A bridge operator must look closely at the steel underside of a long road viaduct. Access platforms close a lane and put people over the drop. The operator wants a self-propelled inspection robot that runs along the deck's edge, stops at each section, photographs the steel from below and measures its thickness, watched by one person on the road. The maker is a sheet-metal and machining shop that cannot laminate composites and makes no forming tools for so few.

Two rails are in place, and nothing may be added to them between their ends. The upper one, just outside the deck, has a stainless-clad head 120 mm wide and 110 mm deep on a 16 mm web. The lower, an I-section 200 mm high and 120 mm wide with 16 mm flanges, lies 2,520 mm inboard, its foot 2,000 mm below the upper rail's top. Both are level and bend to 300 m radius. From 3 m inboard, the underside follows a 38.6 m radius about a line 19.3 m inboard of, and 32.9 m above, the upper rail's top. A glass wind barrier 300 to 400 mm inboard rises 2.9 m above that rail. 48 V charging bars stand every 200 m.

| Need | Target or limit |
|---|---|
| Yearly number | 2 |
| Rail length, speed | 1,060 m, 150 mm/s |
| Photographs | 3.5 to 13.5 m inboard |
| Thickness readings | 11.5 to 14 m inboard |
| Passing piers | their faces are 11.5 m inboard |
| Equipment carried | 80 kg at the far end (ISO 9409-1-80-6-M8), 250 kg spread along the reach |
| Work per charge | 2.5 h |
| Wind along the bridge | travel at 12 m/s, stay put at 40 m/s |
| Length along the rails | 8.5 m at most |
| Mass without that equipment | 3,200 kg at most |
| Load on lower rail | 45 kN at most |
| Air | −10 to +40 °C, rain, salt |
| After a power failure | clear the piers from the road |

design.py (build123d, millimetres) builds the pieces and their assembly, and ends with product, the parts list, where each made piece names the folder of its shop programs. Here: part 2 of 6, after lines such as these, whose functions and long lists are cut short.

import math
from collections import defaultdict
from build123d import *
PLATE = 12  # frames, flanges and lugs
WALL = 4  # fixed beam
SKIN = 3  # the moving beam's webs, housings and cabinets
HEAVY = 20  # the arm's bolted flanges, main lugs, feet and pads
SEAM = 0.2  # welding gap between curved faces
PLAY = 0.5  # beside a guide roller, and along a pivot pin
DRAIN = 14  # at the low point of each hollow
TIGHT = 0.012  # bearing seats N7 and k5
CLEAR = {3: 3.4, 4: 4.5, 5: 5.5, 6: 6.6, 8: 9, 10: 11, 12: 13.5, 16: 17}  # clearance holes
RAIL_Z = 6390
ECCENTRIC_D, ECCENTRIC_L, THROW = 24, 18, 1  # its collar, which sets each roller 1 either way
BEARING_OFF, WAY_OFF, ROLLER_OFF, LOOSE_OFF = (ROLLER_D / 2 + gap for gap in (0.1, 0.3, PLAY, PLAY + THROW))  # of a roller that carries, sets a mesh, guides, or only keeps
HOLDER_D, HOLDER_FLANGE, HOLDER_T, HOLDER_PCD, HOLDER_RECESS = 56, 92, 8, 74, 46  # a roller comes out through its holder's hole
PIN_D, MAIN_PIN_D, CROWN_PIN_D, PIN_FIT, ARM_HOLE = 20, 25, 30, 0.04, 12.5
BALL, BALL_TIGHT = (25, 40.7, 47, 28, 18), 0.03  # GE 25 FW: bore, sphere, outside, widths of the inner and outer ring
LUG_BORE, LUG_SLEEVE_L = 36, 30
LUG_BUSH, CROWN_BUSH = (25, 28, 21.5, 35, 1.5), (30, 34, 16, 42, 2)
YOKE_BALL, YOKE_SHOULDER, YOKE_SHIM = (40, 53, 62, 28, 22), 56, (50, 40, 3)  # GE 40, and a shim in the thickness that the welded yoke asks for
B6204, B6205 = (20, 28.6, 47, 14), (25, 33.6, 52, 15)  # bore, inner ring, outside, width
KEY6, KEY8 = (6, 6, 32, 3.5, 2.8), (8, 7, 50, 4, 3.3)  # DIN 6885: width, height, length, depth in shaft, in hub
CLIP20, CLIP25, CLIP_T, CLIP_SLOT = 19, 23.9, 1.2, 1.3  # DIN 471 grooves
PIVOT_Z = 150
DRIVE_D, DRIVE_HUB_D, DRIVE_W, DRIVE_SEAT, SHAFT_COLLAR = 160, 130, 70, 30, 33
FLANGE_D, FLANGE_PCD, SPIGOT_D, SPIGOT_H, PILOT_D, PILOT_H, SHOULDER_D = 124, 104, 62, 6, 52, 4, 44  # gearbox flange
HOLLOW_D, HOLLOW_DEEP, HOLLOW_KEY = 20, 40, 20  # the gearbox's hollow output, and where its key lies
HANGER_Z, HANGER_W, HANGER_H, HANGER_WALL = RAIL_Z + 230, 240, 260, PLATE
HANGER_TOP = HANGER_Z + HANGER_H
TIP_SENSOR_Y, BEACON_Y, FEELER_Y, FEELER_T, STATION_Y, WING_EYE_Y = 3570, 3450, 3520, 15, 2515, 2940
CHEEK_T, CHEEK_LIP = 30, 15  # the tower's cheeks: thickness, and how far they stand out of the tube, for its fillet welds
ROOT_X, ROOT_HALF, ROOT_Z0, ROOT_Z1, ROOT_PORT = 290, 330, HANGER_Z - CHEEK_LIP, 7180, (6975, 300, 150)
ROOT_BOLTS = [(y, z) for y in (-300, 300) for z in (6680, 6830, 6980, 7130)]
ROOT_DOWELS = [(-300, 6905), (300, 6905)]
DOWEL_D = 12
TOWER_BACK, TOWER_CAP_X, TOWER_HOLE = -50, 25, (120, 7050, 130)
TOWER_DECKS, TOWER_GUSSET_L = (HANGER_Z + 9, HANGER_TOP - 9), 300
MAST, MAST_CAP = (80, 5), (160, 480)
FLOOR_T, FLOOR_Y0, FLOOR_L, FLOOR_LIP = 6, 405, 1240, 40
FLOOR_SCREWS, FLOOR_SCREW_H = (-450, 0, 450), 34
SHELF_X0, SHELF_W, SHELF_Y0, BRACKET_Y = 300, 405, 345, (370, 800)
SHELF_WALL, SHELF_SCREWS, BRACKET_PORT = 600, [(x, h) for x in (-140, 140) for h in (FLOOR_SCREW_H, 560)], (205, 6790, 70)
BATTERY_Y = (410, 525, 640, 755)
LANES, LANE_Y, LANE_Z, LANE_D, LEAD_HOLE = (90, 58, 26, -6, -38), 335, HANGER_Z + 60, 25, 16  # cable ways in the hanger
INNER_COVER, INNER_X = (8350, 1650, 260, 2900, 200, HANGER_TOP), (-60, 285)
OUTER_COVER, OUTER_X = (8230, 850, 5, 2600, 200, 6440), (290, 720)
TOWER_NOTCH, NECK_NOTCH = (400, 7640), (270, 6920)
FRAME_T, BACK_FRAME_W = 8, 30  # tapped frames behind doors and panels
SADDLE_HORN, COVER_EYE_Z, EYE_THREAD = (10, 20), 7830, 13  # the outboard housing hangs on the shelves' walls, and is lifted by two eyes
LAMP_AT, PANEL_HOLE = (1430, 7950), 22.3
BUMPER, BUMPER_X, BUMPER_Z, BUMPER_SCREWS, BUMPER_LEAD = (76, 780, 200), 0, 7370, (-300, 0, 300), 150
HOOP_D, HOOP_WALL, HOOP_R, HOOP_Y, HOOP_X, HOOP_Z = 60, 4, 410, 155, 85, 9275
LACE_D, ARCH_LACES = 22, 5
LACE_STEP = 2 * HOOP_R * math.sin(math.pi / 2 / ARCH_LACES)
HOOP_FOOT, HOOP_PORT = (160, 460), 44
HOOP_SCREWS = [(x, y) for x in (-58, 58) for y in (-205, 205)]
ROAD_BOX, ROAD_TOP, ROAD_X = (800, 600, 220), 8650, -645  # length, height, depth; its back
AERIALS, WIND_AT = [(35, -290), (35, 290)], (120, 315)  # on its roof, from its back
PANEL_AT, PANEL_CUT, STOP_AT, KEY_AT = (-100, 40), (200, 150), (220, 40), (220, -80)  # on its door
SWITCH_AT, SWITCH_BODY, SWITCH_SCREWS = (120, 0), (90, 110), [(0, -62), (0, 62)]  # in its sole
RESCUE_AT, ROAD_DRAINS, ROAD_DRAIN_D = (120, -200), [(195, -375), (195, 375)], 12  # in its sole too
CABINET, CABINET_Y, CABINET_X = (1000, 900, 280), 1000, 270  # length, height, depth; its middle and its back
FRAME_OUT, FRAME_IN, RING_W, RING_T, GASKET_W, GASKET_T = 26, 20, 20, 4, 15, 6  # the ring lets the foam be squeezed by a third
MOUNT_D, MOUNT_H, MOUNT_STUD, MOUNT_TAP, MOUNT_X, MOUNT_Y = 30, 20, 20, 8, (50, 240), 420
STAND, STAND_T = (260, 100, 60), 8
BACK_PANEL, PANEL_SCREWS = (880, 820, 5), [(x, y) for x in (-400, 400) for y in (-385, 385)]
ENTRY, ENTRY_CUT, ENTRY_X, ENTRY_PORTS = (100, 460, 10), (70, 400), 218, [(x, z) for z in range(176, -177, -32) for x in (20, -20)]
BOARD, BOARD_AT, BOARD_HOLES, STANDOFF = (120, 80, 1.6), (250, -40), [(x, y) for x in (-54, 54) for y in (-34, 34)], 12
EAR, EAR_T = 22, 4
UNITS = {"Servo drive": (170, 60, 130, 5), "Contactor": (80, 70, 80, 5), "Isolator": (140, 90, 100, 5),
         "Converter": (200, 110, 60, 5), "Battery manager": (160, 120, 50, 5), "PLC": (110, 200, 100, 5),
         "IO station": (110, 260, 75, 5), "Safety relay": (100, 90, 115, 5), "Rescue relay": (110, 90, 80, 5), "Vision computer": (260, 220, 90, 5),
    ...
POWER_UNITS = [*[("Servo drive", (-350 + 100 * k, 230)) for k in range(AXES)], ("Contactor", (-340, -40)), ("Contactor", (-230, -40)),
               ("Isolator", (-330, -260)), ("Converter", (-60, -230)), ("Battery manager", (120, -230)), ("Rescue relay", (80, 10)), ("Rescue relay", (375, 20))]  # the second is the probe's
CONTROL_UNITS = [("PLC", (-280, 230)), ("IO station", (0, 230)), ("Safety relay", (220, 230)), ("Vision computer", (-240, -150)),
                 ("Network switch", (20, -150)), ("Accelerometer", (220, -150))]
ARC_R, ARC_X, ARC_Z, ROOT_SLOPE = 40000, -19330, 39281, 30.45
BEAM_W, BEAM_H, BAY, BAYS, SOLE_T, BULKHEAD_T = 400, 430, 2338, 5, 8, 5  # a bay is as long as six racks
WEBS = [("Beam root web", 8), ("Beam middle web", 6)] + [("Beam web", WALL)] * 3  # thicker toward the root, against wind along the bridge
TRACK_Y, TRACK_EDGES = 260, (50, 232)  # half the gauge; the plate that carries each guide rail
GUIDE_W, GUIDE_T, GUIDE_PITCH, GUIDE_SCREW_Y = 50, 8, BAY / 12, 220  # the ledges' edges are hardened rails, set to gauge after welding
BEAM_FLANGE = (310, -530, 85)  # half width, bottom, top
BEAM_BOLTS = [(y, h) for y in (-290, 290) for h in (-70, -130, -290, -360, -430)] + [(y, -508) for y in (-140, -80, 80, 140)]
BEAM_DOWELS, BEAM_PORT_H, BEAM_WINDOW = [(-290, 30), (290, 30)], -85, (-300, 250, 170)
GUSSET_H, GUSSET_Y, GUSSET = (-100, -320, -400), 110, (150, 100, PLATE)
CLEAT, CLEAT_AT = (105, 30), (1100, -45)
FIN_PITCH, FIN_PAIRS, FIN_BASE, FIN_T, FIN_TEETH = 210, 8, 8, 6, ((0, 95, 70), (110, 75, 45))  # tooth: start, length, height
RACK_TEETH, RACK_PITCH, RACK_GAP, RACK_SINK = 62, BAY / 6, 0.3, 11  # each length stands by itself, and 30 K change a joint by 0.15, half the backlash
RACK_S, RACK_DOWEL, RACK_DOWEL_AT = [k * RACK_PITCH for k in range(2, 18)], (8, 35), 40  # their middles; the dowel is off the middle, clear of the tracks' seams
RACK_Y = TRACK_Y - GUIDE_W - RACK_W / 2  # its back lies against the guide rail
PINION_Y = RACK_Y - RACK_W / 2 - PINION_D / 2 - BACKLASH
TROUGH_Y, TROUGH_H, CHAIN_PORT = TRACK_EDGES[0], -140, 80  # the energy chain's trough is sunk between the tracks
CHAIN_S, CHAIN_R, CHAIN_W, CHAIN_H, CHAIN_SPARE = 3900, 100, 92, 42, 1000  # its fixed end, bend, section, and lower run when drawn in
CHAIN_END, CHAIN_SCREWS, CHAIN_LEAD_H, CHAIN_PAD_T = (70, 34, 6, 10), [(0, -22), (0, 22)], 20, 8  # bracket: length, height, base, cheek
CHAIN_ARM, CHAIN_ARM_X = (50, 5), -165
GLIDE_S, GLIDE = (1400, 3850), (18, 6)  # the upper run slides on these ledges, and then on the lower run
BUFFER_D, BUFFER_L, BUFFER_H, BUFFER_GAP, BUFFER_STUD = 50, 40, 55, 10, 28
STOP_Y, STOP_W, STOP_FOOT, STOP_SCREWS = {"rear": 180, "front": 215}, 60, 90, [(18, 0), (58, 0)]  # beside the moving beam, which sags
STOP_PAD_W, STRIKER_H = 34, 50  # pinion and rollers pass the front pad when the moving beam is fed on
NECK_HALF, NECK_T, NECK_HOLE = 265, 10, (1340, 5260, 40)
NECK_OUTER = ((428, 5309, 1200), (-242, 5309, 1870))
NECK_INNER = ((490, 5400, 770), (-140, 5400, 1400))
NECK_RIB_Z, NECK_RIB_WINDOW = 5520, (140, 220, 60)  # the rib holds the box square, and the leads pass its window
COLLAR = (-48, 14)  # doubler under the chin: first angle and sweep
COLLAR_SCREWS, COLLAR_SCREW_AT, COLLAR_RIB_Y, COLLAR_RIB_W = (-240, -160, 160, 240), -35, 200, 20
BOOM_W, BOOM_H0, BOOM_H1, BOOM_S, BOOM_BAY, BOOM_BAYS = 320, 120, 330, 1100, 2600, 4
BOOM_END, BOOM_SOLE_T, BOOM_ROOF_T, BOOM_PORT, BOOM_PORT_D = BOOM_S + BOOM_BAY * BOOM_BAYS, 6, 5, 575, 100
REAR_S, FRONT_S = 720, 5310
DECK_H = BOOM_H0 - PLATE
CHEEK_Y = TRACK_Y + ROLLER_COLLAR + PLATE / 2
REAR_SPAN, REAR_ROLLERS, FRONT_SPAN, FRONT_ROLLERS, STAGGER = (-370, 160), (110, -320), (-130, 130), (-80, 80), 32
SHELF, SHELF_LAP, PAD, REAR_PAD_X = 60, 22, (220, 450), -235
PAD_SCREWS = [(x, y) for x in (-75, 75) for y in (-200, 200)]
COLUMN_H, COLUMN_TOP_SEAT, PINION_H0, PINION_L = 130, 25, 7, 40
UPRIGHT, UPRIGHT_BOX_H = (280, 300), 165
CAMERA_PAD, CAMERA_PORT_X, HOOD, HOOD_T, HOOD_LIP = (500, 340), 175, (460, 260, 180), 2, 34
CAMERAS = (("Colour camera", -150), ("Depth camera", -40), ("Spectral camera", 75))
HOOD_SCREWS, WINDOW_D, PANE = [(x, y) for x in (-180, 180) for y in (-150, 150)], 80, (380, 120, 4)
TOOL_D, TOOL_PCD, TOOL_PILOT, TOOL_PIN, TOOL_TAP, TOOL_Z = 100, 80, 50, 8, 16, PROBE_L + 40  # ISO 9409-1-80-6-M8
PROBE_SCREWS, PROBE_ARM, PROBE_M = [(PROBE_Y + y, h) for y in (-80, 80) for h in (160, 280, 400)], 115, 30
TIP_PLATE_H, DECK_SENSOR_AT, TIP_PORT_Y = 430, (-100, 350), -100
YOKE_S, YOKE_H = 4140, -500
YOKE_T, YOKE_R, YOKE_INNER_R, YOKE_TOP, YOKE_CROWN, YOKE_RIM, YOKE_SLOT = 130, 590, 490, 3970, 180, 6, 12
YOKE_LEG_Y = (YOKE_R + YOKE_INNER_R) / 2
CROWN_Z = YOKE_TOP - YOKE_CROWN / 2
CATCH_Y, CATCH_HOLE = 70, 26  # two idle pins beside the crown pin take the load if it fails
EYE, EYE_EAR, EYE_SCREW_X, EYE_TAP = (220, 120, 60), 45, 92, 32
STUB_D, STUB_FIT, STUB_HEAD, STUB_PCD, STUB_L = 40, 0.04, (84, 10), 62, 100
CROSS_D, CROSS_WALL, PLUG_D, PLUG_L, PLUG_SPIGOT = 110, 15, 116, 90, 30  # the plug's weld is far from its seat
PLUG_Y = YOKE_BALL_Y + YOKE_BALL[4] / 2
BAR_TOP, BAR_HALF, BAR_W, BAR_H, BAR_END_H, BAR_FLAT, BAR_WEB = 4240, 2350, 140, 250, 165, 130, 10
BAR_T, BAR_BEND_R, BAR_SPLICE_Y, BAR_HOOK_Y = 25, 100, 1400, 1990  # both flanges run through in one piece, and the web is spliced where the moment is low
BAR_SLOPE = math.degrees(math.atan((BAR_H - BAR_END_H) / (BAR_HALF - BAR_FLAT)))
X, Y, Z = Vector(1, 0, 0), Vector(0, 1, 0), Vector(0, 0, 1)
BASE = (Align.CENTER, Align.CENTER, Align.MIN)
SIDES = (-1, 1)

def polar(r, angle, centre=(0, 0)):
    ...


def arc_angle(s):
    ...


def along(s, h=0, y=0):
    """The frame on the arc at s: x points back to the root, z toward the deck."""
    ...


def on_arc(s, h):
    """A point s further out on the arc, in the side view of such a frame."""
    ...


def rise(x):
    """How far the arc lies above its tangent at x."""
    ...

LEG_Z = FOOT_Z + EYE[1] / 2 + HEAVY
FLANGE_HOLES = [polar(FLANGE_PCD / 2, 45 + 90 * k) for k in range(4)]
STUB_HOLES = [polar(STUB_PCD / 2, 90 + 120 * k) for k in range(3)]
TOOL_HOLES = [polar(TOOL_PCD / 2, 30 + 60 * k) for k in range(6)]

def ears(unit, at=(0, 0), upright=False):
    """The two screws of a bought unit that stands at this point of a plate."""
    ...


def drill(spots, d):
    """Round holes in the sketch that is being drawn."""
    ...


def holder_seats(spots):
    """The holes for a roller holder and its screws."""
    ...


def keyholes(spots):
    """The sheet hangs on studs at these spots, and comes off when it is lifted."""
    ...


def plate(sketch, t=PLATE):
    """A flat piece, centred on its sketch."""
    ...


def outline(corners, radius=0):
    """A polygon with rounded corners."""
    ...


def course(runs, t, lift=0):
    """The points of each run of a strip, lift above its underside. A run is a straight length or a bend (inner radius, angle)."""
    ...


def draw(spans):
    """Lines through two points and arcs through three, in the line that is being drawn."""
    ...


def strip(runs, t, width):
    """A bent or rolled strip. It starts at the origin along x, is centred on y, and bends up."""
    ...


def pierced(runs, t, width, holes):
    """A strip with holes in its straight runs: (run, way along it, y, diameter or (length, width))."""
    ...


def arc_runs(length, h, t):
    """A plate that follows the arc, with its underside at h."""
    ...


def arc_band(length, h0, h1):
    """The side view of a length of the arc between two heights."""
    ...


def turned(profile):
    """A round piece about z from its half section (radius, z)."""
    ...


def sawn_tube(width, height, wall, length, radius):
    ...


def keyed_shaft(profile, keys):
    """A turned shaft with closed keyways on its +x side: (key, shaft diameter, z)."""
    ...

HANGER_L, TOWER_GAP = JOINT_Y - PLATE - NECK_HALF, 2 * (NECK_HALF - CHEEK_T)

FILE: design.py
def make_feeler_bracket():
    """The bare arm and shoe beside each limit rod, masked when the wing is painted."""
    with BuildSketch() as flat:
        add(outline([(-120, -135), (-120, -165), (15, -165), (250, 100), (225, 125), (-5, -135)], 5))
    return plate(flat, FEELER_T)


def make_hanger_lug():
    drop = HANGER_Z - RAIL_Z - PIVOT_Z
    with BuildSketch() as flat:
        add(outline([(-110, drop), (-110, drop - 15), (-35, -38), (35, -38), (110, drop - 15), (110, drop)]))
        drill([(0, 0)], LUG_BORE)
    return plate(flat, HEAVY)


TOWER_FACE = ROOT_X - 2 * HEAVY


def make_tower_cheek():
    """Runs right through the hanger as its diaphragm, with a length of tube welded to each face.
    A gust of 40 m/s along the bridge rolls the tower with 65 kN m and turns it with 63, which gives 67 MPa at most; welded 6061 yields at 115."""
    back, low, top = -HANGER_W / 2 - CHEEK_LIP, ROOT_Z0 - HANGER_TOP, ROOT_Z1 - HANGER_TOP
    with BuildSketch() as flat:
        add(outline([(TOWER_BACK, 0), (back, 0), (back, low), (TOWER_FACE, low), (TOWER_FACE, top), (TOWER_CAP_X, top), (TOWER_BACK, 120)]))
        drill([(TOWER_HOLE[0], TOWER_HOLE[1] - HANGER_TOP)], TOWER_HOLE[2])
    return plate(flat, CHEEK_T)


def make_tower_deck():
    """One ties the root plate to the tube's top and one to its bottom, which closes a box between the cheeks."""
    with BuildSketch() as flat:
        Rectangle(TOWER_FACE - HANGER_W / 2, TOWER_GAP)
        drill([(0, 0)], DRAIN)
    return plate(flat)


def make_tower_gusset():
    """Carries the upper deck on past a cheek, and lets its load into the tube by degrees."""
    side = HANGER_W / 2
    with BuildSketch() as flat:
        add(outline([(side, 0), (TOWER_FACE, 0), (TOWER_FACE, ROOT_HALF - NECK_HALF), (side + 8, TOWER_GUSSET_L), (side, TOWER_GUSSET_L)]))
    return plate(flat)


def make_root_plate():
    """One on the tower, one on the neck."""
    middle = (ROOT_Z0 + ROOT_Z1) / 2
    with BuildSketch() as flat:
        RectangleRounded(2 * ROOT_HALF, ROOT_Z1 - ROOT_Z0, 15)
        drill([(y, z - middle) for y, z in ROOT_BOLTS], CLEAR[16])
        drill([(y, z - middle) for y, z in ROOT_DOWELS], DOWEL_D)
        with Locations((0, ROOT_PORT[0] - middle)):
            RectangleRounded(*ROOT_PORT[1:], 50, mode=Mode.SUBTRACT)
    return plate(flat, HEAVY)


def make_tower_cap():
    with BuildSketch() as flat:
        with Locations((TOWER_CAP_X, 0)):
            Rectangle(ROOT_X - HEAVY - TOWER_CAP_X, 2 * NECK_HALF, align=(Align.MIN, Align.CENTER))
        drill([(HOOP_X, e * HOOP_Y) for e in SIDES], HOOP_PORT)
    return plate(flat)


MAST_Z = (ROOT_Z1 + PLATE, INNER_COVER[0] - SKIN - PLATE)


def make_mast():
    return sawn_tube(MAST[0], MAST[0], MAST[1], MAST_Z[1] - MAST_Z[0], MAST[1])


def make_mast_cap():
    with BuildSketch() as flat:
        RectangleRounded(*MAST_CAP, 10)
        drill(HOOP_SCREWS, 12)
        drill([(0, e * HOOP_Y) for e in SIDES], HOOP_PORT)
    return plate(flat)


FLOOR_W = INNER_X[1] - INNER_X[0] - 2 * SKIN
FLOOR_RUNS = [FLOOR_LIP, (FLOOR_T * 1.5, 90), FLOOR_W - 5 * FLOOR_T, (FLOOR_T * 1.5, 90), FLOOR_LIP]
LIP_TOP = FLOOR_LIP + 2.5 * FLOOR_T
LIP_SCREW = LIP_TOP - FLOOR_SCREW_H


def make_floor_tray():
    return pierced(FLOOR_RUNS, FLOOR_T, FLOOR_L, [(run, u, y, 6) for run, u in ((0, LIP_SCREW), (4, FLOOR_LIP - LIP_SCREW)) for y in FLOOR_SCREWS])


STAND_BEND = 2.5 * STAND_T
STAND_RUNS = [STAND[2] - STAND_BEND, (STAND_T * 1.5, 90), STAND[1] - 2 * STAND_BEND, (STAND_T * 1.5, 90), STAND[2] - STAND_BEND]


def make_cabinet_stand():
    return pierced(STAND_RUNS, STAND_T, STAND[0], [(2, STAND_RUNS[2] / 2, e * (MOUNT_X[1] - MOUNT_X[0]) / 2, 8) for e in SIDES])


def make_shelf_bracket():
    side, end = HANGER_W / 2, SHELF_X0 + SHELF_W
    with BuildSketch() as flat:
        add(outline([(side, -HANGER_H + 15), (side + 100, -HANGER_H + 15), (end, -50), (end, 0), (ROOT_X, 0), (ROOT_X, -15), (side, -15)]))
        drill([(BRACKET_PORT[0], BRACKET_PORT[1] - HANGER_TOP)], BRACKET_PORT[2])
    return plate(flat)


SHELF_L = OUTER_COVER[1] - SKIN - SHELF_Y0
SHELF_RUNS = [SHELF_L - 2.5 * FLOOR_T, (FLOOR_T * 1.5, 90), SHELF_WALL - 2.5 * FLOOR_T]


def make_battery_shelf():
    feet = [(0, y - SHELF_Y0, x, CLEAR[8]) for y in BATTERY_Y for x, _ in ears("Battery module")]
    return pierced(SHELF_RUNS, FLOOR_T, SHELF_W, feet + [(2, h - 2.5 * FLOOR_T, x, 6) for x, h in SHELF_SCREWS])




def cover_runs(cover):
    """Half a housing's rim, from the crown out and down: flat, roof, corner, side."""
    top, half, flat, roof, corner, bottom = cover
    link = 5
    reach = math.hypot(roof - corner, link)
    slope = math.asin((half - flat - corner) / reach) - math.atan2(link, roof - corner)
    drop = roof - (roof - corner) * math.cos(slope) + link * math.sin(slope)
    return [flat, (roof - SKIN, math.degrees(slope)), link, (corner - SKIN, 90 - math.degrees(slope)), top - bottom - drop]


def cover_wall(cover, notch=None, lamp=False, screws=(), studs=()):
    """Half a housing's flat wall, with the crown at the origin."""
    top, half, *_, bottom = cover
    with BuildSketch() as flat:
        with BuildLine():
            draw([[(y, -z) for y, z in span] for span in course(cover_runs(cover), SKIN)])
            Polyline((half, bottom - top), (0, bottom - top), (0, 0))
        make_face()
        if notch:
            with Locations((0, bottom - top)):
                RectangleRounded(2 * notch[0], 2 * (notch[1] - bottom), 6, mode=Mode.SUBTRACT)
        if lamp:
            drill([(LAMP_AT[0], LAMP_AT[1] - top)], PANEL_HOLE)
        if screws:
            drill(screws, CLEAR[6])
        if studs:
            keyholes(studs)
    return plate(flat, SKIN)


def frame_edge(inset):
    """A line round the inside of the inboard housing's rim, down to just above the floor's lip."""
    runs = cover_runs(INNER_COVER)
    return [[(y, -z) for y, z in span] for span in course([*runs[:-1], runs[-1] - LIP_TOP - 5], SKIN, SKIN + inset)]


def frame_screws():
    _, roof, _, corner, ((y, high), (_, low)) = frame_edge(BACK_FRAME_W / 2)
    return [roof[1], corner[1], (y, (high + low) / 2), (y, low + 40), *[(BACK_FRAME_W / 2, z) for z in (-60, low / 2, low + 40)]]


def frame_studs():
    (y, high), _ = frame_edge(BACK_FRAME_W / 2)[-1]
    return [(BACK_FRAME_W / 2, high - 80), (y, high - 80)]


FOOT_SCREWS = [(FLOOR_Y0 + FLOOR_L / 2 + y, HANGER_TOP + FLOOR_SCREW_H - INNER_COVER[0]) for y in FLOOR_SCREWS]


def make_inner_face():
    return cover_wall(INNER_COVER, TOWER_NOTCH, lamp=True, screws=FOOT_SCREWS)


def make_inner_back():
    """Each half weighs 18 kg, hangs on two studs, slides away along the barrier and bares a cabinet's door. It sheds rain; the cabinets seal themselves."""
    return cover_wall(INNER_COVER, screws=FOOT_SCREWS + frame_screws(), studs=frame_studs())


def make_back_frame():
    outer, inner = frame_edge(SEAM), frame_edge(BACK_FRAME_W)
    inner[0][0], low = (BACK_FRAME_W, inner[0][0][1]), outer[-1][-1][1]
    with BuildSketch() as flat:
        with BuildLine():
            draw([*outer, *inner, (outer[-1][-1], inner[-1][-1])])
            Polyline(outer[0][0], (0, low), (BACK_FRAME_W, low), inner[0][0])
        make_face()
        drill(frame_screws() + frame_studs(), 6)
    return plate(flat, FRAME_T)


def inner_rim(side):
    runs, middle = cover_runs(INNER_COVER), sum(INNER_X) / 2
    down = runs[4] - (BUMPER_Z - INNER_COVER[5])
    holes = [(0, y, side * (HOOP_X + x - middle), CLEAR[12]) for x, y in HOOP_SCREWS if y > 0] + [(0, HOOP_Y, side * (HOOP_X - middle), HOOP_PORT)]
    holes += [(4, down + u, side * (BUMPER_X - middle), CLEAR[6]) for u in BUMPER_SCREWS] + [(4, down + BUMPER_LEAD, side * (BUMPER_X - middle), LEAD_HOLE)]
    return pierced(runs, SKIN, FLOOR_W, holes)


def make_inner_rim_near():
    return inner_rim(-1)


def make_inner_rim_far():
    return inner_rim(1)


def make_outer_face():
    """This housing sheds rain and is open toward the bridge, which lets the heat out; the battery modules are sealed."""
    return cover_wall(OUTER_COVER, NECK_NOTCH)


OUTER_RIM_W = 2 * (OUTER_X[1] - SKIN - SHELF_X0 - SHELF_W / 2)


def make_outer_rim():
    runs = cover_runs(OUTER_COVER)
    down = runs[4] - (HANGER_TOP - OUTER_COVER[5])
    return pierced(runs, SKIN, OUTER_RIM_W, [(4, down - h, x, CLEAR[6]) for x, h in SHELF_SCREWS] + [(4, down + HANGER_TOP - COVER_EYE_Z, 0, CLEAR[8])])


def make_outer_floor():
    with BuildSketch() as flat:
        Rectangle(OUTER_COVER[1] - SKIN - NECK_NOTCH[0], OUTER_RIM_W, align=(Align.MIN, Align.CENTER))
        drill([(60, 0)], DRAIN)
    return plate(flat, SKIN)


def make_cover_saddle():
    """Rests on a shelf's wall, with a horn at each of its ends, so the housing stays when its screws are out."""
    inside, (wide, deep) = SHELF_W / 2 + PLAY, SADDLE_HORN
    side = [(inside, 0), (inside, 5 - deep), (inside + 3, -deep), (inside + wide, -deep), (inside + wide, 30)]
    with BuildSketch() as flat:
        add(outline([*side, *[(-x, z) for x, z in reversed(side)]]))
    return plate(flat, FLOOR_T)


# ---- Hoop

HOOP_LEGS = (HOOP_Z - INNER_COVER[0] - PLATE, HOOP_Z - ROAD_TOP - PLATE)


def make_hoop_tube():
    with BuildPart() as tube:
        with BuildLine(Plane.XZ) as way:
            Line((HOOP_R, -HOOP_LEGS[0]), (HOOP_R, 0))
            ThreePointArc((HOOP_R, 0), (0, HOOP_R), (-HOOP_R, 0))
            Line((-HOOP_R, 0), (-HOOP_R, -HOOP_LEGS[1]))
        with BuildSketch(Plane((HOOP_R, 0, -HOOP_LEGS[0]))):
            Circle(HOOP_D / 2)
            Circle(HOOP_D / 2 - HOOP_WALL, mode=Mode.SUBTRACT)
        sweep(path=way.line)
    return tube.part


LACE_SPAN = 2 * HOOP_Y - HOOP_D - SEAM
LACE_RUN = LACE_STEP - 40  # the ends of neighbours stand apart for their welds
LACE_L, LACE_ANGLE = math.hypot(LACE_SPAN, LACE_RUN), math.degrees(math.atan2(LACE_RUN, LACE_SPAN))


def make_hoop_lace():
    with BuildPart() as lace:
        Cylinder(LACE_D / 2, LACE_L + 2 * LACE_D)
        for e, keep in ((-1, Keep.TOP), (1, Keep.BOTTOM)):
            split(bisect_by=Plane((0, 0, e * LACE_L / 2), z_dir=(-math.tan(math.radians(LACE_ANGLE)), 0, 1)), keep=keep)
    return lace.part


def make_hoop_foot():
    with BuildSketch() as flat:
        RectangleRounded(*HOOP_FOOT, 15)
        drill(HOOP_SCREWS, CLEAR[12])
        drill([(0, e * HOOP_Y) for e in SIDES], HOOP_PORT)
    return plate(flat)


# ---- Cabinets

CORNER = 4 + SKIN  # outside radius of a cabinet's bends


def cabinet_runs(size):
    bend, side = (CORNER - SKIN, 90), size[2] - CORNER
    return [side, bend, size[0] - 2 * CORNER, bend, side]


def front(size, out):
    """Length and height of a cabinet's front, this much larger all round."""
    return size[0] + 2 * out, size[1] + 2 * SKIN + 2 * out


def door_screws(size):
    """They stand outside the seal and the walls."""
    length, high = front(size, FRAME_OUT - RING_W / 2)
    steps = [round(side / 320) for side in (length, high)]
    return [(length * (i / steps[0] - 0.5), high * (j / steps[1] - 0.5)) for i in range(steps[0] + 1) for j in range(steps[1] + 1) if i in (0, steps[0]) or j in (0, steps[1])]


def door_studs(size):
    length, high = front(size, FRAME_OUT - RING_W / 2)
    return [(e * length / 2, high / 2 - 130) for e in SIDES]


ENTRY_SCREWS = [(0, e * (ENTRY[1] / 2 - 15)) for e in SIDES]


def make_cabinet_wrap():
    middle = CABINET[2] - ENTRY_X
    return pierced(cabinet_runs(CABINET), SKIN, CABINET[1], [(0, middle, 0, ENTRY_CUT)] + [(0, middle, y, CLEAR[5]) for _, y in ENTRY_SCREWS])


def cabinet_end(size, t, *holes):
    """A roof or sole, from the cabinet's back toward +x. holes: (spots, diameter)."""
    with BuildSketch() as flat:
        Rectangle(size[2], size[0], align=(Align.MIN, Align.CENTER))
        fillet(flat.vertices().group_by(Axis.X)[0], CORNER)
        for spots, d in holes:
            drill(spots, d)
    return plate(flat, t)


MOUNTS = [(x, e * MOUNT_Y) for x in MOUNT_X for e in SIDES]


def make_cabinet_roof():
    return cabinet_end(CABINET, SKIN)


def make_cabinet_sole():
    return cabinet_end(CABINET, SKIN, (MOUNTS, CLEAR[8]))


def surround(size, out, wide, t, hole=None):
    """A flat ring on a cabinet's front."""
    with BuildSketch() as flat:
        RectangleRounded(*front(size, out), 6)
        RectangleRounded(*front(size, out - wide), 3, mode=Mode.SUBTRACT)
        if hole:
            drill(door_screws(size), hole)
            keyholes(door_studs(size)) if hole == CLEAR[6] else drill(door_studs(size), hole)
    return plate(flat, t)


GASKET_OUT = FRAME_OUT - RING_W - 2


def make_cabinet_frame():
    return surround(CABINET, FRAME_OUT, FRAME_OUT + FRAME_IN, FRAME_T, 6)


def make_cabinet_ring():
    return surround(CABINET, FRAME_OUT, RING_W, RING_T, CLEAR[6])


def make_cabinet_gasket():
    return surround(CABINET, GASKET_OUT, GASKET_W, GASKET_T)


def make_cabinet_door():
    with BuildSketch() as flat:
        RectangleRounded(*front(CABINET, FRAME_OUT), 6)
        drill(door_screws(CABINET), CLEAR[6])
        keyholes(door_studs(CABINET))
    return plate(flat, SKIN)


def make_panel_rail():
    with BuildSketch() as flat:
        RectangleRounded(BACK_PANEL[0], 60, 6)
        drill([(x, 0) for x, y in PANEL_SCREWS if y > 0], 6)
    return plate(flat)


def back_panel(units, board=False):
    with BuildSketch() as flat:
        RectangleRounded(*BACK_PANEL[:2], 6)
        drill(PANEL_SCREWS, CLEAR[6])
        drill([spot for unit, at in units for spot in ears(unit, at, True)], 5)
        if board:
            drill([(BOARD_AT[0] + x, BOARD_AT[1] + y) for x, y in BOARD_HOLES], 3)
    return plate(flat, BACK_PANEL[2])


def make_power_panel():
    return back_panel(POWER_UNITS, board=True)


def make_control_panel():
    return back_panel(CONTROL_UNITS)


def make_brake_board():
    """Feeds the six motor brakes from the safety relay's 24 V, each through its own fuse. Their varistors are at the coils, beyond the contacts."""
    with BuildPart() as board:
        with BuildSketch():
            Rectangle(*BOARD[:2])
            drill(BOARD_HOLES, 3.2)
        extrude(amount=BOARD[2])
    return board.part


def make_road_box_wrap():
    return strip(cabinet_runs(ROAD_BOX), SKIN, ROAD_BOX[1])


ROAD_FOOT = ROAD_X - (HOOP_X - 2 * HOOP_R)
ROAD_PORTS = [(ROAD_FOOT, e * HOOP_Y) for e in SIDES]


def make_road_box_roof():
    return cabinet_end(ROAD_BOX, PLATE, ([(ROAD_FOOT + x, y) for x, y in HOOP_SCREWS] + AERIALS, 12), (ROAD_PORTS, HOOP_PORT),
                       (ears("Anemometer", WIND_AT, True), 6), ([WIND_AT], LEAD_HOLE))


def make_road_box_sole():
    return cabinet_end(ROAD_BOX, SKIN, ([SWITCH_AT], SWITCH_BODY[0] + 2), ([(SWITCH_AT[0] + x, y) for x, y in SWITCH_SCREWS], CLEAR[5]),
                       ([RESCUE_AT], PANEL_HOLE), (ROAD_DRAINS, ROAD_DRAIN_D))


def make_road_box_frame():
    return surround(ROAD_BOX, FRAME_OUT, FRAME_OUT + FRAME_IN, FRAME_T, 6)


def make_road_box_ring():
    return surround(ROAD_BOX, FRAME_OUT, RING_W, RING_T, CLEAR[6])


def make_road_box_gasket():
    return surround(ROAD_BOX, GASKET_OUT, GASKET_W, GASKET_T)


def make_radio_pad():
    with BuildSketch() as flat:
        RectangleRounded(UNITS["Wireless unit"][0] + 2 * EAR + 20, UNITS["Wireless unit"][1], 6)
        drill(ears("Wireless unit"), 5)
    return plate(flat, FRAME_T)


OPERATOR_SCREWS = [(PANEL_AT[0] + e * (PANEL_CUT[0] / 2 + 14), PANEL_AT[1]) for e in SIDES]


def make_road_box_door():
    with BuildSketch() as flat:
        RectangleRounded(*front(ROAD_BOX, FRAME_OUT), 6)
        drill(door_screws(ROAD_BOX), CLEAR[6])
        keyholes(door_studs(ROAD_BOX))
        drill([STOP_AT, KEY_AT], PANEL_HOLE)
        drill(OPERATOR_SCREWS, CLEAR[5])
        with Locations(PANEL_AT):
            RectangleRounded(*PANEL_CUT, 3, mode=Mode.SUBTRACT)
    return plate(flat, SKIN)


# ---- Neck, which this shop can't laminate; welded aluminium


def neck_limits(curves, inset=0):
    """The angles at which a pair of neck curves meets the beam flange and the root plate."""
    (x0, z0, r0), (x1, _, r1) = curves
    face = (along(0) * Pos(2 * HEAVY, 0, 0)).position
    off = (face.X - x0) * math.cos(math.radians(ROOT_SLOPE)) + (face.Z - z0) * math.sin(math.radians(ROOT_SLOPE))
    return ROOT_SLOPE - math.degrees(math.acos(off / (r0 + inset))), math.degrees(math.acos((ROOT_X - x1) / (r1 + inset)))


def make_neck_side():
    sides = []
    for curves in (NECK_OUTER, NECK_INNER):
        sides.append([[polar(r, a * f, (x, z)) for f in (1, 0.5, 0)] for (x, z, r), a in zip(curves, neck_limits(curves))])
    outer, inner = sides
    with BuildSketch() as flat:
        with BuildLine():
            draw([*outer, *inner, (outer[0][0], inner[0][0]), (outer[1][0], inner[1][0])])
        make_face()
        drill([NECK_HOLE[:2]], NECK_HOLE[2])
    return plate(flat, NECK_T)


def neck_skin(curves, k):
    """Inner radius, first angle and sweep of a rolled skin; it stops short of the flange at its end."""
    wall = -NECK_T if curves is NECK_OUTER else NECK_T
    ends = neck_limits(curves)[k], neck_limits(curves, wall)[k]
    sweep_angle = min(abs(a) for a in ends) - 0.005
    return curves[k][2] + min(wall, 0), (-sweep_angle, 0)[k], sweep_angle


def neck_runs(curves, k):
    r, _, angle = neck_skin(curves, k)
    return [(r, angle)]


NECK_SKIN_W = 2 * (NECK_HALF - NECK_T)


def roll_spot(r, angle, y):
    """The frame at this angle round a rolled plate of outside radius r."""
    return Pos(0, 0, r) * Rot(0, -angle, 0) * Pos(0, y, -r)


def rolled(runs, t, width, holes):
    """A rolled plate with holes: (frame, diameter)."""
    with BuildPart() as piece:
        add(strip(runs, t, width))
        for spot, d in holes:
            with Locations(spot):
                Cylinder(d / 2, 3 * t, mode=Mode.SUBTRACT)
    return piece.part


CHIN_HOLES = [roll_spot(NECK_OUTER[0][2], COLLAR_SCREW_AT - neck_skin(NECK_OUTER, 0)[1], y) for y in COLLAR_SCREWS]


def make_neck_chin():
    return rolled(neck_runs(NECK_OUTER, 0), NECK_T, NECK_SKIN_W, [(spot, 10) for spot in CHIN_HOLES])


def make_neck_back():
    return strip(neck_runs(NECK_OUTER, 1), NECK_T, NECK_SKIN_W)


def make_neck_throat():
    return strip(neck_runs(NECK_INNER, 0), NECK_T, NECK_SKIN_W)


def make_neck_vault():
    return strip(neck_runs(NECK_INNER, 1), NECK_T, NECK_SKIN_W)


COLLAR_R = NECK_OUTER[0][2] + SEAM / 2 + WALL
COLLAR_RUNS, COLLAR_RIB_RUNS = [(COLLAR_R - WALL, COLLAR[1])], [(COLLAR_R + SEAM / 2, COLLAR[1])]
COLLAR_HOLES = [roll_spot(COLLAR_R, COLLAR_SCREW_AT - COLLAR[0], y) for y in COLLAR_SCREWS]


def make_neck_collar():
    """Its four screws draw it up to the chin for welding, and stay."""
    return rolled(COLLAR_RUNS, WALL, 2 * NECK_HALF, [(spot, CLEAR[10]) for spot in COLLAR_HOLES])


def make_collar_rib():
    return strip(COLLAR_RIB_RUNS, WALL, COLLAR_RIB_W)


def make_neck_rib():
    (xi, zi, ri), (xo, zo, ro) = NECK_INNER[1], NECK_OUTER[1]
    x0 = xi + math.sqrt((ri + NECK_T) ** 2 - (NECK_RIB_Z - NECK_T / 2 - zi) ** 2) + SEAM
    x1 = xo + math.sqrt((ro - NECK_T) ** 2 - (NECK_RIB_Z + NECK_T / 2 - zo) ** 2) - SEAM
    with BuildSketch() as flat:
        with Locations(((x0 + x1) / 2, 0)):
            Rectangle(x1 - x0, NECK_SKIN_W)
            RectangleRounded(*NECK_RIB_WINDOW, mode=Mode.SUBTRACT)
    return plate(flat, NECK_T)


def make_beam_flange():
    """One on the neck, one on the fixed beam."""
    half, low, high = BEAM_FLANGE
    with BuildSketch() as flat:
        with Locations((0, (low + high) / 2)):
            RectangleRounded(2 * half, high - low, 20)
        drill(BEAM_BOLTS, CLEAR[16])
        drill(BEAM_DOWELS, DOWEL_D)
        drill([(0, BEAM_PORT_H)], CHAIN_PORT)
        with Locations((0, BEAM_WINDOW[0])):
            RectangleRounded(*BEAM_WINDOW[1:], 40, mode=Mode.SUBTRACT)
        drill([(0, -BEAM_H - 30)], DRAIN)
    return plate(flat, HEAVY)


# ---- Fixed beam; five welded aluminium bays

WEB_TOP = -PLATE - SEAM
BEAM_INSIDE = BEAM_W - 2 * WALL
SOLE_RUNS, TROUGH_RUNS, TRACK_RUNS = arc_runs(BAY, -BEAM_H, SOLE_T), arc_runs(BAY, TROUGH_H - SKIN, SKIN), arc_runs(BAY, -PLATE, PLATE)
TRACK_MIDDLE = sum(TRACK_EDGES) / 2


def beam_web(bay):
    return plate(arc_band(BAY, -BEAM_H, WEB_TOP), WEBS[bay][1])


def make_beam_root_web():
    return beam_web(0)


def make_beam_middle_web():
    return beam_web(1)


def make_beam_web():
    return beam_web(2)


def make_beam_sole():
    return strip(SOLE_RUNS, SOLE_T, BEAM_INSIDE)


def arc_spot(s, y, h):
    """The frame s along a rolled plate whose underside is at h."""
    return roll_spot(ARC_R - h, arc_angle(s), y)


def rolled_with_holes(runs, t, width, h, holes):
    return rolled(runs, t, width, [(arc_spot(s, y, h), d) for s, y, d in holes])


def pitched(pitch, start=0, end=BAY):
    """Places along the arc, each in the middle of its pitch."""
    return [s for s in ((k + 0.5) * pitch for k in range(math.ceil(end / pitch))) if start < s < end]


TRACK_HOLES = [(s, y - TRACK_MIDDLE, d) for y, d in ((RACK_Y, 6), (GUIDE_SCREW_Y, 8)) for s in pitched(GUIDE_PITCH)]
TRACK_DOWELS = [(s - RACK_PITCH / 2 + RACK_DOWEL_AT, RACK_Y - TRACK_MIDDLE, RACK_DOWEL[0]) for s in pitched(RACK_PITCH)]


def make_track():
    """Spans from the trough's wall over the web, so a roller's load can't tip it. Its holes are drilled from the aligned rail and racks."""
    return rolled_with_holes(TRACK_RUNS, PLATE, TRACK_EDGES[1] - TRACK_EDGES[0], -PLATE, TRACK_HOLES + TRACK_DOWELS)


def make_beam_bulkhead():
    low, floor, rim = SOLE_T - BEAM_H, TROUGH_H - SKIN - SEAM, 55
    with BuildSketch() as flat:
        with Locations((0, (low + WEB_TOP) / 2)):
            Rectangle(BEAM_INSIDE, WEB_TOP - low - SEAM)
        with Locations((0, floor)):
            Rectangle(2 * (TROUGH_Y + WALL), -floor, align=(Align.CENTER, Align.MIN), mode=Mode.SUBTRACT)
        with Locations((0, (low + floor) / 2)):
            RectangleRounded(BEAM_INSIDE - 2 * rim, floor - low - 2 * rim, 40, mode=Mode.SUBTRACT)
        with Locations((0, low)):
            RectangleRounded(2 * DRAIN, 2 * DRAIN, 5, mode=Mode.SUBTRACT)
    return plate(flat, BULKHEAD_T)


PIER_SENSORS = [(e * 110, -220) for e in SIDES]


def make_beam_cap():
    with BuildSketch() as flat:
        with Locations((0, -BEAM_H)):
            Rectangle(BEAM_W, BEAM_H + WEB_TOP, align=(Align.CENTER, Align.MIN))
        with Locations((0, TROUGH_H)):
            Rectangle(2 * TROUGH_Y, -TROUGH_H, align=(Align.CENTER, Align.MIN), mode=Mode.SUBTRACT)  # the trough drains here
        drill([spot for at in PIER_SENSORS for spot in ears("Range sensor", at, True)], 6)
        drill([(0, SOLE_T + DRAIN / 2 + 1 - BEAM_H)], DRAIN)
    return plate(flat, 8)


def make_gusset():
    length, width, t = GUSSET
    with BuildSketch() as flat:
        add(outline([(0, 0), (0, width), (-10, width), (-length, 10), (-length, 0)]))
    return plate(flat, t)


def make_beam_cleat():
    with BuildSketch() as flat:
        RectangleRounded(*CLEAT, 8)
    return plate(flat)

FIN_L = FIN_PITCH * FIN_PAIRS


def make_fin_strip():
    top, base = -BEAM_H - SEAM, -BEAM_H - FIN_BASE
    teeth = [on_arc(k * FIN_PITCH + 5 + start + f * length, base - drop * high) for k in range(FIN_PAIRS) for start, length, high in FIN_TEETH for f, drop in ((0, 0), (0.2, 1), (1, 0))]
    root = [on_arc(FIN_L * f, top) for f in (0, 0.5, 1)]
    with BuildSketch() as flat:
        with BuildLine():
            ThreePointArc(*root)
            Polyline(root[0], on_arc(0, base), *teeth, on_arc(FIN_L, base), root[2])
        make_face()
    return plate(flat, FIN_T)


def make_trough_wall():
    return plate(arc_band(BAY, TROUGH_H - SKIN, WEB_TOP), WALL)


def make_trough_floor():
    return strip(TROUGH_RUNS, SKIN, 2 * TROUGH_Y)


GLIDE_H = TROUGH_H + CHAIN_H - GLIDE[1]
GLIDE_RUNS = arc_runs(GLIDE_S[1] - GLIDE_S[0], GLIDE_H, GLIDE[1])


def make_glide_ledge():
    return strip(GLIDE_RUNS, GLIDE[1], GLIDE[0])


def make_chain_pad():
    with BuildSketch() as flat:
        RectangleRounded(CHAIN_END[0], CHAIN_W, 6)
        drill(CHAIN_SCREWS, 6)
    return plate(flat, CHAIN_PAD_T)


def make_saddle():
    with BuildSketch() as flat:
        with BuildLine():
            top = [on_arc(s, -BEAM_H - SEAM) for s in (-170, 0, 170)]
            ThreePointArc(*top)
            Polyline(top[0], (170, -BEAM_H - 15), (50, YOKE_H - 80), (-50, YOKE_H - 80), (-170, -BEAM_H - 15), top[2])
        make_face()
        drill([(0, YOKE_H)], CROSS_D + 2 * SEAM)
    return plate(flat, 8)


def make_cross_tube():
    with BuildPart() as tube:
        with BuildSketch():
            Circle(CROSS_D / 2)
            Circle(CROSS_D / 2 - CROSS_WALL, mode=Mode.SUBTRACT)
        extrude(amount=PLUG_Y - PLUG_L, both=True)
    return tube.part


def plug_profile():
    r, spigot, end = PLUG_D / 2, CROSS_D / 2 - CROSS_WALL - SEAM, -PLUG_L - PLUG_SPIGOT
    seat, bore, floor = (YOKE_BALL[2] - BALL_TIGHT) / 2, YOKE_SHOULDER / 2, -YOKE_BALL[4]
    return [(seat + 0.5, 0), (r - 3, 0), (r, -3), (r, 1 - PLUG_L), (r - 1, -PLUG_L), (spigot, -PLUG_L), (spigot, end + 1), (spigot - 1, end), (bore, end), (bore, floor), (seat, floor), (seat, -0.5)]


def make_tube_plug():
    """Seats a spherical bearing, so the yoke's two pins need not be in line with the welded tube or with each other."""
    return turned(plug_profile())


STOP_PAD_L, STOP_BEND = STOP_FOOT + 20, 38
STOP_RUNS = [STOP_FOOT, (STOP_BEND - PLATE, 90), BUFFER_H + BUFFER_D / 2 - STOP_BEND]


def make_stop_pad():
    with BuildSketch() as flat:
        with Locations((STOP_FOOT / 2, 0)):
            RectangleRounded(STOP_PAD_L, STOP_PAD_W, 6)
        drill(STOP_SCREWS, 12)
    return plate(flat, HEAVY)


def make_stop_bracket():
    feet = [(0, x, y, CLEAR[12]) for x, y in STOP_SCREWS]
    return pierced(STOP_RUNS, PLATE, STOP_W, feet + [(2, BUFFER_H - STOP_BEND, 0, CLEAR[10])])


# ---- Moving beam; four welded aluminium bays

BOOM_INSIDE = BOOM_W - 2 * SKIN
BOOM_SOLE_RUNS, BOOM_ROOF_RUNS = arc_runs(BOOM_BAY, BOOM_H0, BOOM_SOLE_T), arc_runs(BOOM_BAY, BOOM_H1 - BOOM_ROOF_T, BOOM_ROOF_T)
BOOM_HOLE = [(BOOM_PORT, 0, BOOM_PORT_D + 6)]
BOOM_MIDDLE = (BOOM_H0 + BOOM_H1) / 2


def make_boom_web():
    return plate(arc_band(BOOM_BAY, BOOM_H0, BOOM_H1), SKIN)


def make_boom_sole():
    return strip(BOOM_SOLE_RUNS, BOOM_SOLE_T, BOOM_INSIDE)


def make_boom_roof():
    return strip(BOOM_ROOF_RUNS, BOOM_ROOF_T, BOOM_INSIDE)


def make_boom_port_roof():
    return rolled_with_holes(BOOM_ROOF_RUNS, BOOM_ROOF_T, BOOM_INSIDE, BOOM_H1 - BOOM_ROOF_T, BOOM_HOLE)


def make_boom_bulkhead():
    """Open down to the sole, on which the cables are drawn in and lie."""
    low, high, rim = BOOM_H0 + BOOM_SOLE_T, BOOM_H1 - BOOM_ROOF_T, 70
    with BuildSketch() as flat:
        with Locations((0, (low + high) / 2)):
            Rectangle(BOOM_INSIDE, high - low - SEAM)
        with Locations((0, low)):
            RectangleRounded(BOOM_INSIDE - 2 * rim, 2 * (high - low - rim), 40, mode=Mode.SUBTRACT)
    return plate(flat, BULKHEAD_T)


def make_boom_tail_cap():
    with BuildSketch() as flat:
        Rectangle(BOOM_W, BOOM_H1 - BOOM_H0 - 2)
        drill([(0, 0)], CHAIN_PORT)
    return plate(flat, BULKHEAD_T)


def make_boom_tip_plate():
    with BuildSketch() as flat:
        with Locations((0, BOOM_H0)):
            Rectangle(BOOM_W, TIP_PLATE_H - BOOM_H0, align=(Align.CENTER, Align.MIN))
        drill(PROBE_SCREWS, 8)
        drill(ears("Range sensor", DECK_SENSOR_AT, True), 6)
        drill([(TIP_PORT_Y, BOOM_MIDDLE)], CHAIN_PORT)
        drill([(-120, BOOM_H0 + BOOM_SOLE_T + DRAIN / 2 + 2)], DRAIN)
    return plate(flat)


def make_tail_cheek():
    front, lap = REAR_PAD_X + PAD[0] / 2, REAR_S - BOOM_S - 320
    with BuildSketch() as flat:
        add(outline([(front, BOOM_H0), (front, BOOM_H0 + 90), (REAR_S - BOOM_S - 60, BOOM_H1 - 15), (lap, BOOM_H1 - 15), (lap, BOOM_H0 + 20), (front - PAD[0], BOOM_H0)]))
    return plate(flat, 8)


def make_boom_pad():
    with BuildSketch() as flat:
        RectangleRounded(*PAD, 10)
        drill(PAD_SCREWS, CLEAR[12])
    return plate(flat)


def cheek_rollers(rollers):
    """Over the guide rail, and under it. The lower one toward the other carriage is wide, and leaves the beam free to bow."""
    staggered = [x - math.copysign(STAGGER, x) for x in rollers]
    return [(x, rise(x) + GUIDE_T + BEARING_OFF) for x in rollers], [(x, rise(x) - off) for x, off in zip(staggered, (ROLLER_OFF, LOOSE_OFF))]


def carriage_cheek(span, rollers, top):
    (x0, x1), low, (over, under) = span, -LOOSE_OFF - HOLDER_FLANGE / 2 - 4, cheek_rollers(rollers)
    with BuildSketch() as flat:
        add(outline([(x0, -10), (x0 + 20, low), (x1 - 20, low), (x1, -10), (x1, DECK_H + 12), (x1 - 50, top), (x0 + 50, top), (x0, DECK_H + 12)], 8))
        drill(over, ECCENTRIC_D)
        holder_seats(under)
    return plate(flat)


def make_front_cheek():
    return carriage_cheek(FRONT_SPAN, FRONT_ROLLERS, DECK_H + 70)


def make_rear_cheek():
    return carriage_cheek(REAR_SPAN, REAR_ROLLERS, DECK_H + 25)


def make_roller_shelf():
    """Stands before a cheek's end, and laps its outer face."""
    half, face = SHELF / 2, CHEEK_Y + PLATE / 2 - TRACK_Y - WAY_OFF
    with BuildSketch() as flat:
        add(outline([(half, -half), (half, half), (-half - SHELF_LAP, half), (-half - SHELF_LAP, face), (-half, face), (-half, -half)]))
        drill([(0, 0)], ECCENTRIC_D)
    return plate(flat)


STRIKER_W = CHEEK_Y - PLATE / 2 - STOP_Y["rear"] + STOP_W / 2


def make_striker():
    with BuildSketch() as flat:
        Rectangle(STRIKER_W, STRIKER_H)  # meets a buffer
    return plate(flat)


DECK_W = 2 * CHEEK_Y - PLATE


def make_front_deck():
    with BuildSketch() as flat:
        Rectangle(FRONT_SPAN[1] - FRONT_SPAN[0], DECK_W)
        drill(PAD_SCREWS, 12)
    return plate(flat)


def make_rear_deck():
    with BuildSketch() as flat:
        with Locations((sum(REAR_SPAN) / 2, 0)):
            Rectangle(REAR_SPAN[1] - REAR_SPAN[0], DECK_W)
        drill([(REAR_PAD_X + x, y) for x, y in PAD_SCREWS], 12)
        drill([(0, e * PINION_Y) for e in SIDES], SPIGOT_D + 0.3)
        drill([(x, e * PINION_Y + y) for e in SIDES for x, y in FLANGE_HOLES], CLEAR[8])
        with Locations((0, 0)):
            RectangleRounded(150, 70, 20, mode=Mode.SUBTRACT)  # the trailing cables come up here
    return plate(flat)


def make_carriage_upright():
    with BuildSketch() as flat:
        Rectangle(*UPRIGHT, align=(Align.CENTER, Align.MIN))
        fillet(flat.vertices().group_by(Axis.Y)[-1], 25)
        drill(ears("Carriage box", (0, UPRIGHT_BOX_H)), 8)
        with Locations((0, UPRIGHT_BOX_H)):
            RectangleRounded(150, 150, 20, mode=Mode.SUBTRACT)
    return plate(flat, 8)


def make_chain_arm():
    """Lies across the rear deck's underside, and tows the energy chain."""
    side, wall = CHAIN_ARM
    with BuildPart() as arm:
        add(sawn_tube(side, side, wall, CHAIN_W, wall))
        with BuildSketch(Plane((0, -side / 2, 0), X, -Y)):
            with Locations(*CHAIN_SCREWS):
                Circle(3)
        extrude(amount=-wall, mode=Mode.SUBTRACT)
    return arm.part


COLUMN_TAP = 21


def column_profile():
    r, spigot, seat, lip, floor = FLANGE_D / 2, SPIGOT_D / 2, (B6205[2] - TIGHT) / 2, SHOULDER_D / 2, COLUMN_H - COLUMN_TOP_SEAT
    return [(seat + 0.5, -SPIGOT_H), (spigot - 1, -SPIGOT_H), (spigot, 1 - SPIGOT_H), (spigot, 0), (r - 1, 0), (r, 1), (r, COLUMN_H - 1), (r - 1, COLUMN_H), (seat + 0.5, COLUMN_H),
            (seat, COLUMN_H - 0.5), (seat, floor), (lip, floor), (lip, B6205[3]), (seat, B6205[3]), (seat, 0.5 - SPIGOT_H)]


def make_pinion_column():
    with BuildPart() as column:
        add(turned(column_profile()))  # two 6205 seats; the upper one is the gearbox's pilot too
        with Locations(*[(x, y, z) for x, y in FLANGE_HOLES for z in (0, COLUMN_H - COLUMN_TAP)]):
            Cylinder(4, COLUMN_TAP, align=BASE, mode=Mode.SUBTRACT)
    return column.part


PINION_Z = PINION_H0 - DECK_H  # on the shaft, from the deck
TOP_BEARING_Z = COLUMN_H - COLUMN_TOP_SEAT
PINION_KEYS = [(KEY6, HOLLOW_D, PINION_Z + PINION_L / 2), (KEY6, HOLLOW_D, COLUMN_H + HOLLOW_KEY)]
PINION_GROOVES = [(CLIP20, PINION_Z - CLIP_SLOT), (CLIP25, TOP_BEARING_Z + B6205[3])]


def pinion_shaft_profile(grooves=True):
    stub, journal, collar = (HOLLOW_D - PIN_FIT) / 2, (B6205[0] + TIGHT) / 2, SHAFT_COLLAR / 2
    low, step, end = PINION_Z - 5, COLUMN_H - PILOT_H - 1, COLUMN_H + HOLLOW_DEEP
    lower, upper = ([(r, z), (d / 2, z), (d / 2, z + CLIP_SLOT), (r, z + CLIP_SLOT)] * grooves for r, (d, z) in zip((stub, journal), PINION_GROOVES))
    return [(0, low), (stub - 1, low), (stub, low + 1), *lower, (stub, PINION_Z + PINION_L), (collar, PINION_Z + PINION_L), (collar, 0), (journal, 0), *upper,
            (journal, step - 0.5), (journal - 0.5, step), (stub, step), (stub, end - 1), (stub - 1, end), (0, end)]


def make_pinion_shaft():
    return keyed_shaft(pinion_shaft_profile(), PINION_KEYS)


def make_camera_pad():
    with BuildSketch() as flat:
        RectangleRounded(*CAMERA_PAD, 15)
        drill(HOOD_SCREWS, 6)
        drill([spot for unit, x in CAMERAS for spot in ears(unit, (x, 0), True)], 5)
        drill([(CAMERA_PORT_X, 0)], BOOM_PORT_D)
    return plate(flat, 8)


HOOD_R = 3
HOOD_RUNS = [HOOD_LIP, (HOOD_R, 90), HOOD[2] - 2 * (HOOD_R + HOOD_T), (HOOD_R, -90), HOOD[1] - 2 * (HOOD_R + HOOD_T), (HOOD_R, -90), HOOD[2] - 2 * (HOOD_R + HOOD_T), (HOOD_R, 90), HOOD_LIP]
HOOD_HALF = HOOD[1] / 2 + HOOD_R + HOOD_LIP


def make_camera_hood():
    lips = [(0, HOOD_HALF + y, x, CLEAR[6]) if y < 0 else (8, y - HOOD_HALF + HOOD_LIP, x, CLEAR[6]) for x, y in HOOD_SCREWS]
    return pierced(HOOD_RUNS, HOOD_T, HOOD[0], lips + [(4, HOOD_RUNS[4] / 2, -x, WINDOW_D) for _, x in CAMERAS])


def make_hood_end():
    with BuildSketch() as flat:
        Rectangle(HOOD[1], HOOD[2], align=(Align.CENTER, Align.MIN))
        fillet(flat.vertices().group_by(Axis.Y)[-1], HOOD_R + HOOD_T)
    return plate(flat, HOOD_T)


def make_camera_pane():
    with BuildSketch() as flat:
        RectangleRounded(*PANE[:2], 10)
    return plate(flat, PANE[2])


def make_probe_plate():
    """The probe's seat on the tool flange; the 80 kg arm bolts on in its place."""
    r = TOOL_D / 2 + 2
    with BuildSketch() as flat:
        add(outline([(r, -r), (r, r), (-r, r), (-PROBE_ARM - 28, 28), (-PROBE_ARM - 28, -28), (-r, -r)], 20))
        drill(TOOL_HOLES, CLEAR[8])
        drill([(-PROBE_ARM, 0)], PROBE_M + 0.5)
    return plate(flat, 8)


# ---- Yoke and lower hanger

YOKE_CENTRES = (YOKE_TOP - YOKE_R - LEG_Z, YOKE_TOP - YOKE_CROWN - YOKE_INNER_R - LEG_Z)  # above the feet
YOKE_OUTER_RUNS = [YOKE_CENTRES[0], (YOKE_R - YOKE_RIM, 90 - YOKE_SLOT)]
YOKE_INNER_RUNS = [YOKE_CENTRES[1], (YOKE_INNER_R, 90)]


def make_yoke_arch():
    with BuildSketch() as flat:
        for r, z, mode in zip((YOKE_R, YOKE_INNER_R), YOKE_CENTRES, (Mode.ADD, Mode.SUBTRACT)):
            Rectangle(2 * r, z, align=(Align.CENTER, Align.MIN), mode=mode)
            with Locations((0, z)):
                Circle(r, mode=mode)
        drill([(0, CROWN_Z - LEG_Z)], CROWN_BUSH[1])
        drill([(e * CATCH_Y, CROWN_Z - LEG_Z) for e in SIDES], PIN_D)
        drill([(e * YOKE_LEG_Y, DRAIN + 6) for e in SIDES], DRAIN)
    return plate(flat)


def make_yoke_outer_rim():
    return strip(YOKE_OUTER_RUNS, YOKE_RIM, YOKE_T - 2 * PLATE)


def make_yoke_inner_rim():
    return strip(YOKE_INNER_RUNS, YOKE_RIM, YOKE_T - 2 * PLATE)


def make_yoke_foot():
    with BuildSketch() as flat:
        RectangleRounded(EYE[0], YOKE_R - YOKE_INNER_R + 20, 10)
        drill([(e * EYE_SCREW_X, 0) for e in SIDES], CLEAR[16])
    return plate(flat, HEAVY)


def eye_outline():
    half, high = EYE[0] / 2, EYE[1] / 2
    return [(-half, high), (-half, high - EYE_EAR), (-40, -high), (40, -high), (half, high - EYE_EAR), (half, high)]


def make_yoke_eye():
    with BuildPart() as eye:
        extrude(outline(eye_outline()), amount=-EYE[2])
        Cylinder(STUB_D / 2, 2 * EYE[2], mode=Mode.SUBTRACT)
        with Locations(*STUB_HOLES):
            Cylinder(4, 2 * COLUMN_TAP, mode=Mode.SUBTRACT)
        with Locations(*[Location((e * EYE_SCREW_X, EYE[1] / 2, -EYE[2] / 2), (90, 0, 0)) for e in SIDES]):
            Cylinder(8, 2 * EYE_TAP, mode=Mode.SUBTRACT)
        chamfer(eye.edges().filter_by(GeomType.CIRCLE).filter_by(lambda e: abs(e.radius - STUB_D / 2) < 0.01), 0.5)
    return eye.part


def stub_profile():
    r, head, high = (STUB_D - STUB_FIT) / 2, STUB_HEAD[0] / 2, STUB_HEAD[1]
    return [(0, high), (head - 1, high), (head, high - 1), (head, 0), (r, 0), (r, 2 - STUB_L), (r - 2, -STUB_L), (0, -STUB_L)]


def make_yoke_pin():
    with BuildPart() as pin:
        add(turned(stub_profile()))
        with Locations(*STUB_HOLES):
            Cylinder(CLEAR[8] / 2, STUB_HEAD[1], align=BASE, mode=Mode.SUBTRACT)
    return pin.part


BAR_SOLE_L = math.floor(math.hypot(BAR_HALF - BAR_FLAT, BAR_H - BAR_END_H)) - 4
BAR_SOLE_RUNS = [BAR_SOLE_L, (BAR_BEND_R, BAR_SLOPE), 2 * BAR_FLAT - 4, (BAR_BEND_R, BAR_SLOPE), BAR_SOLE_L]
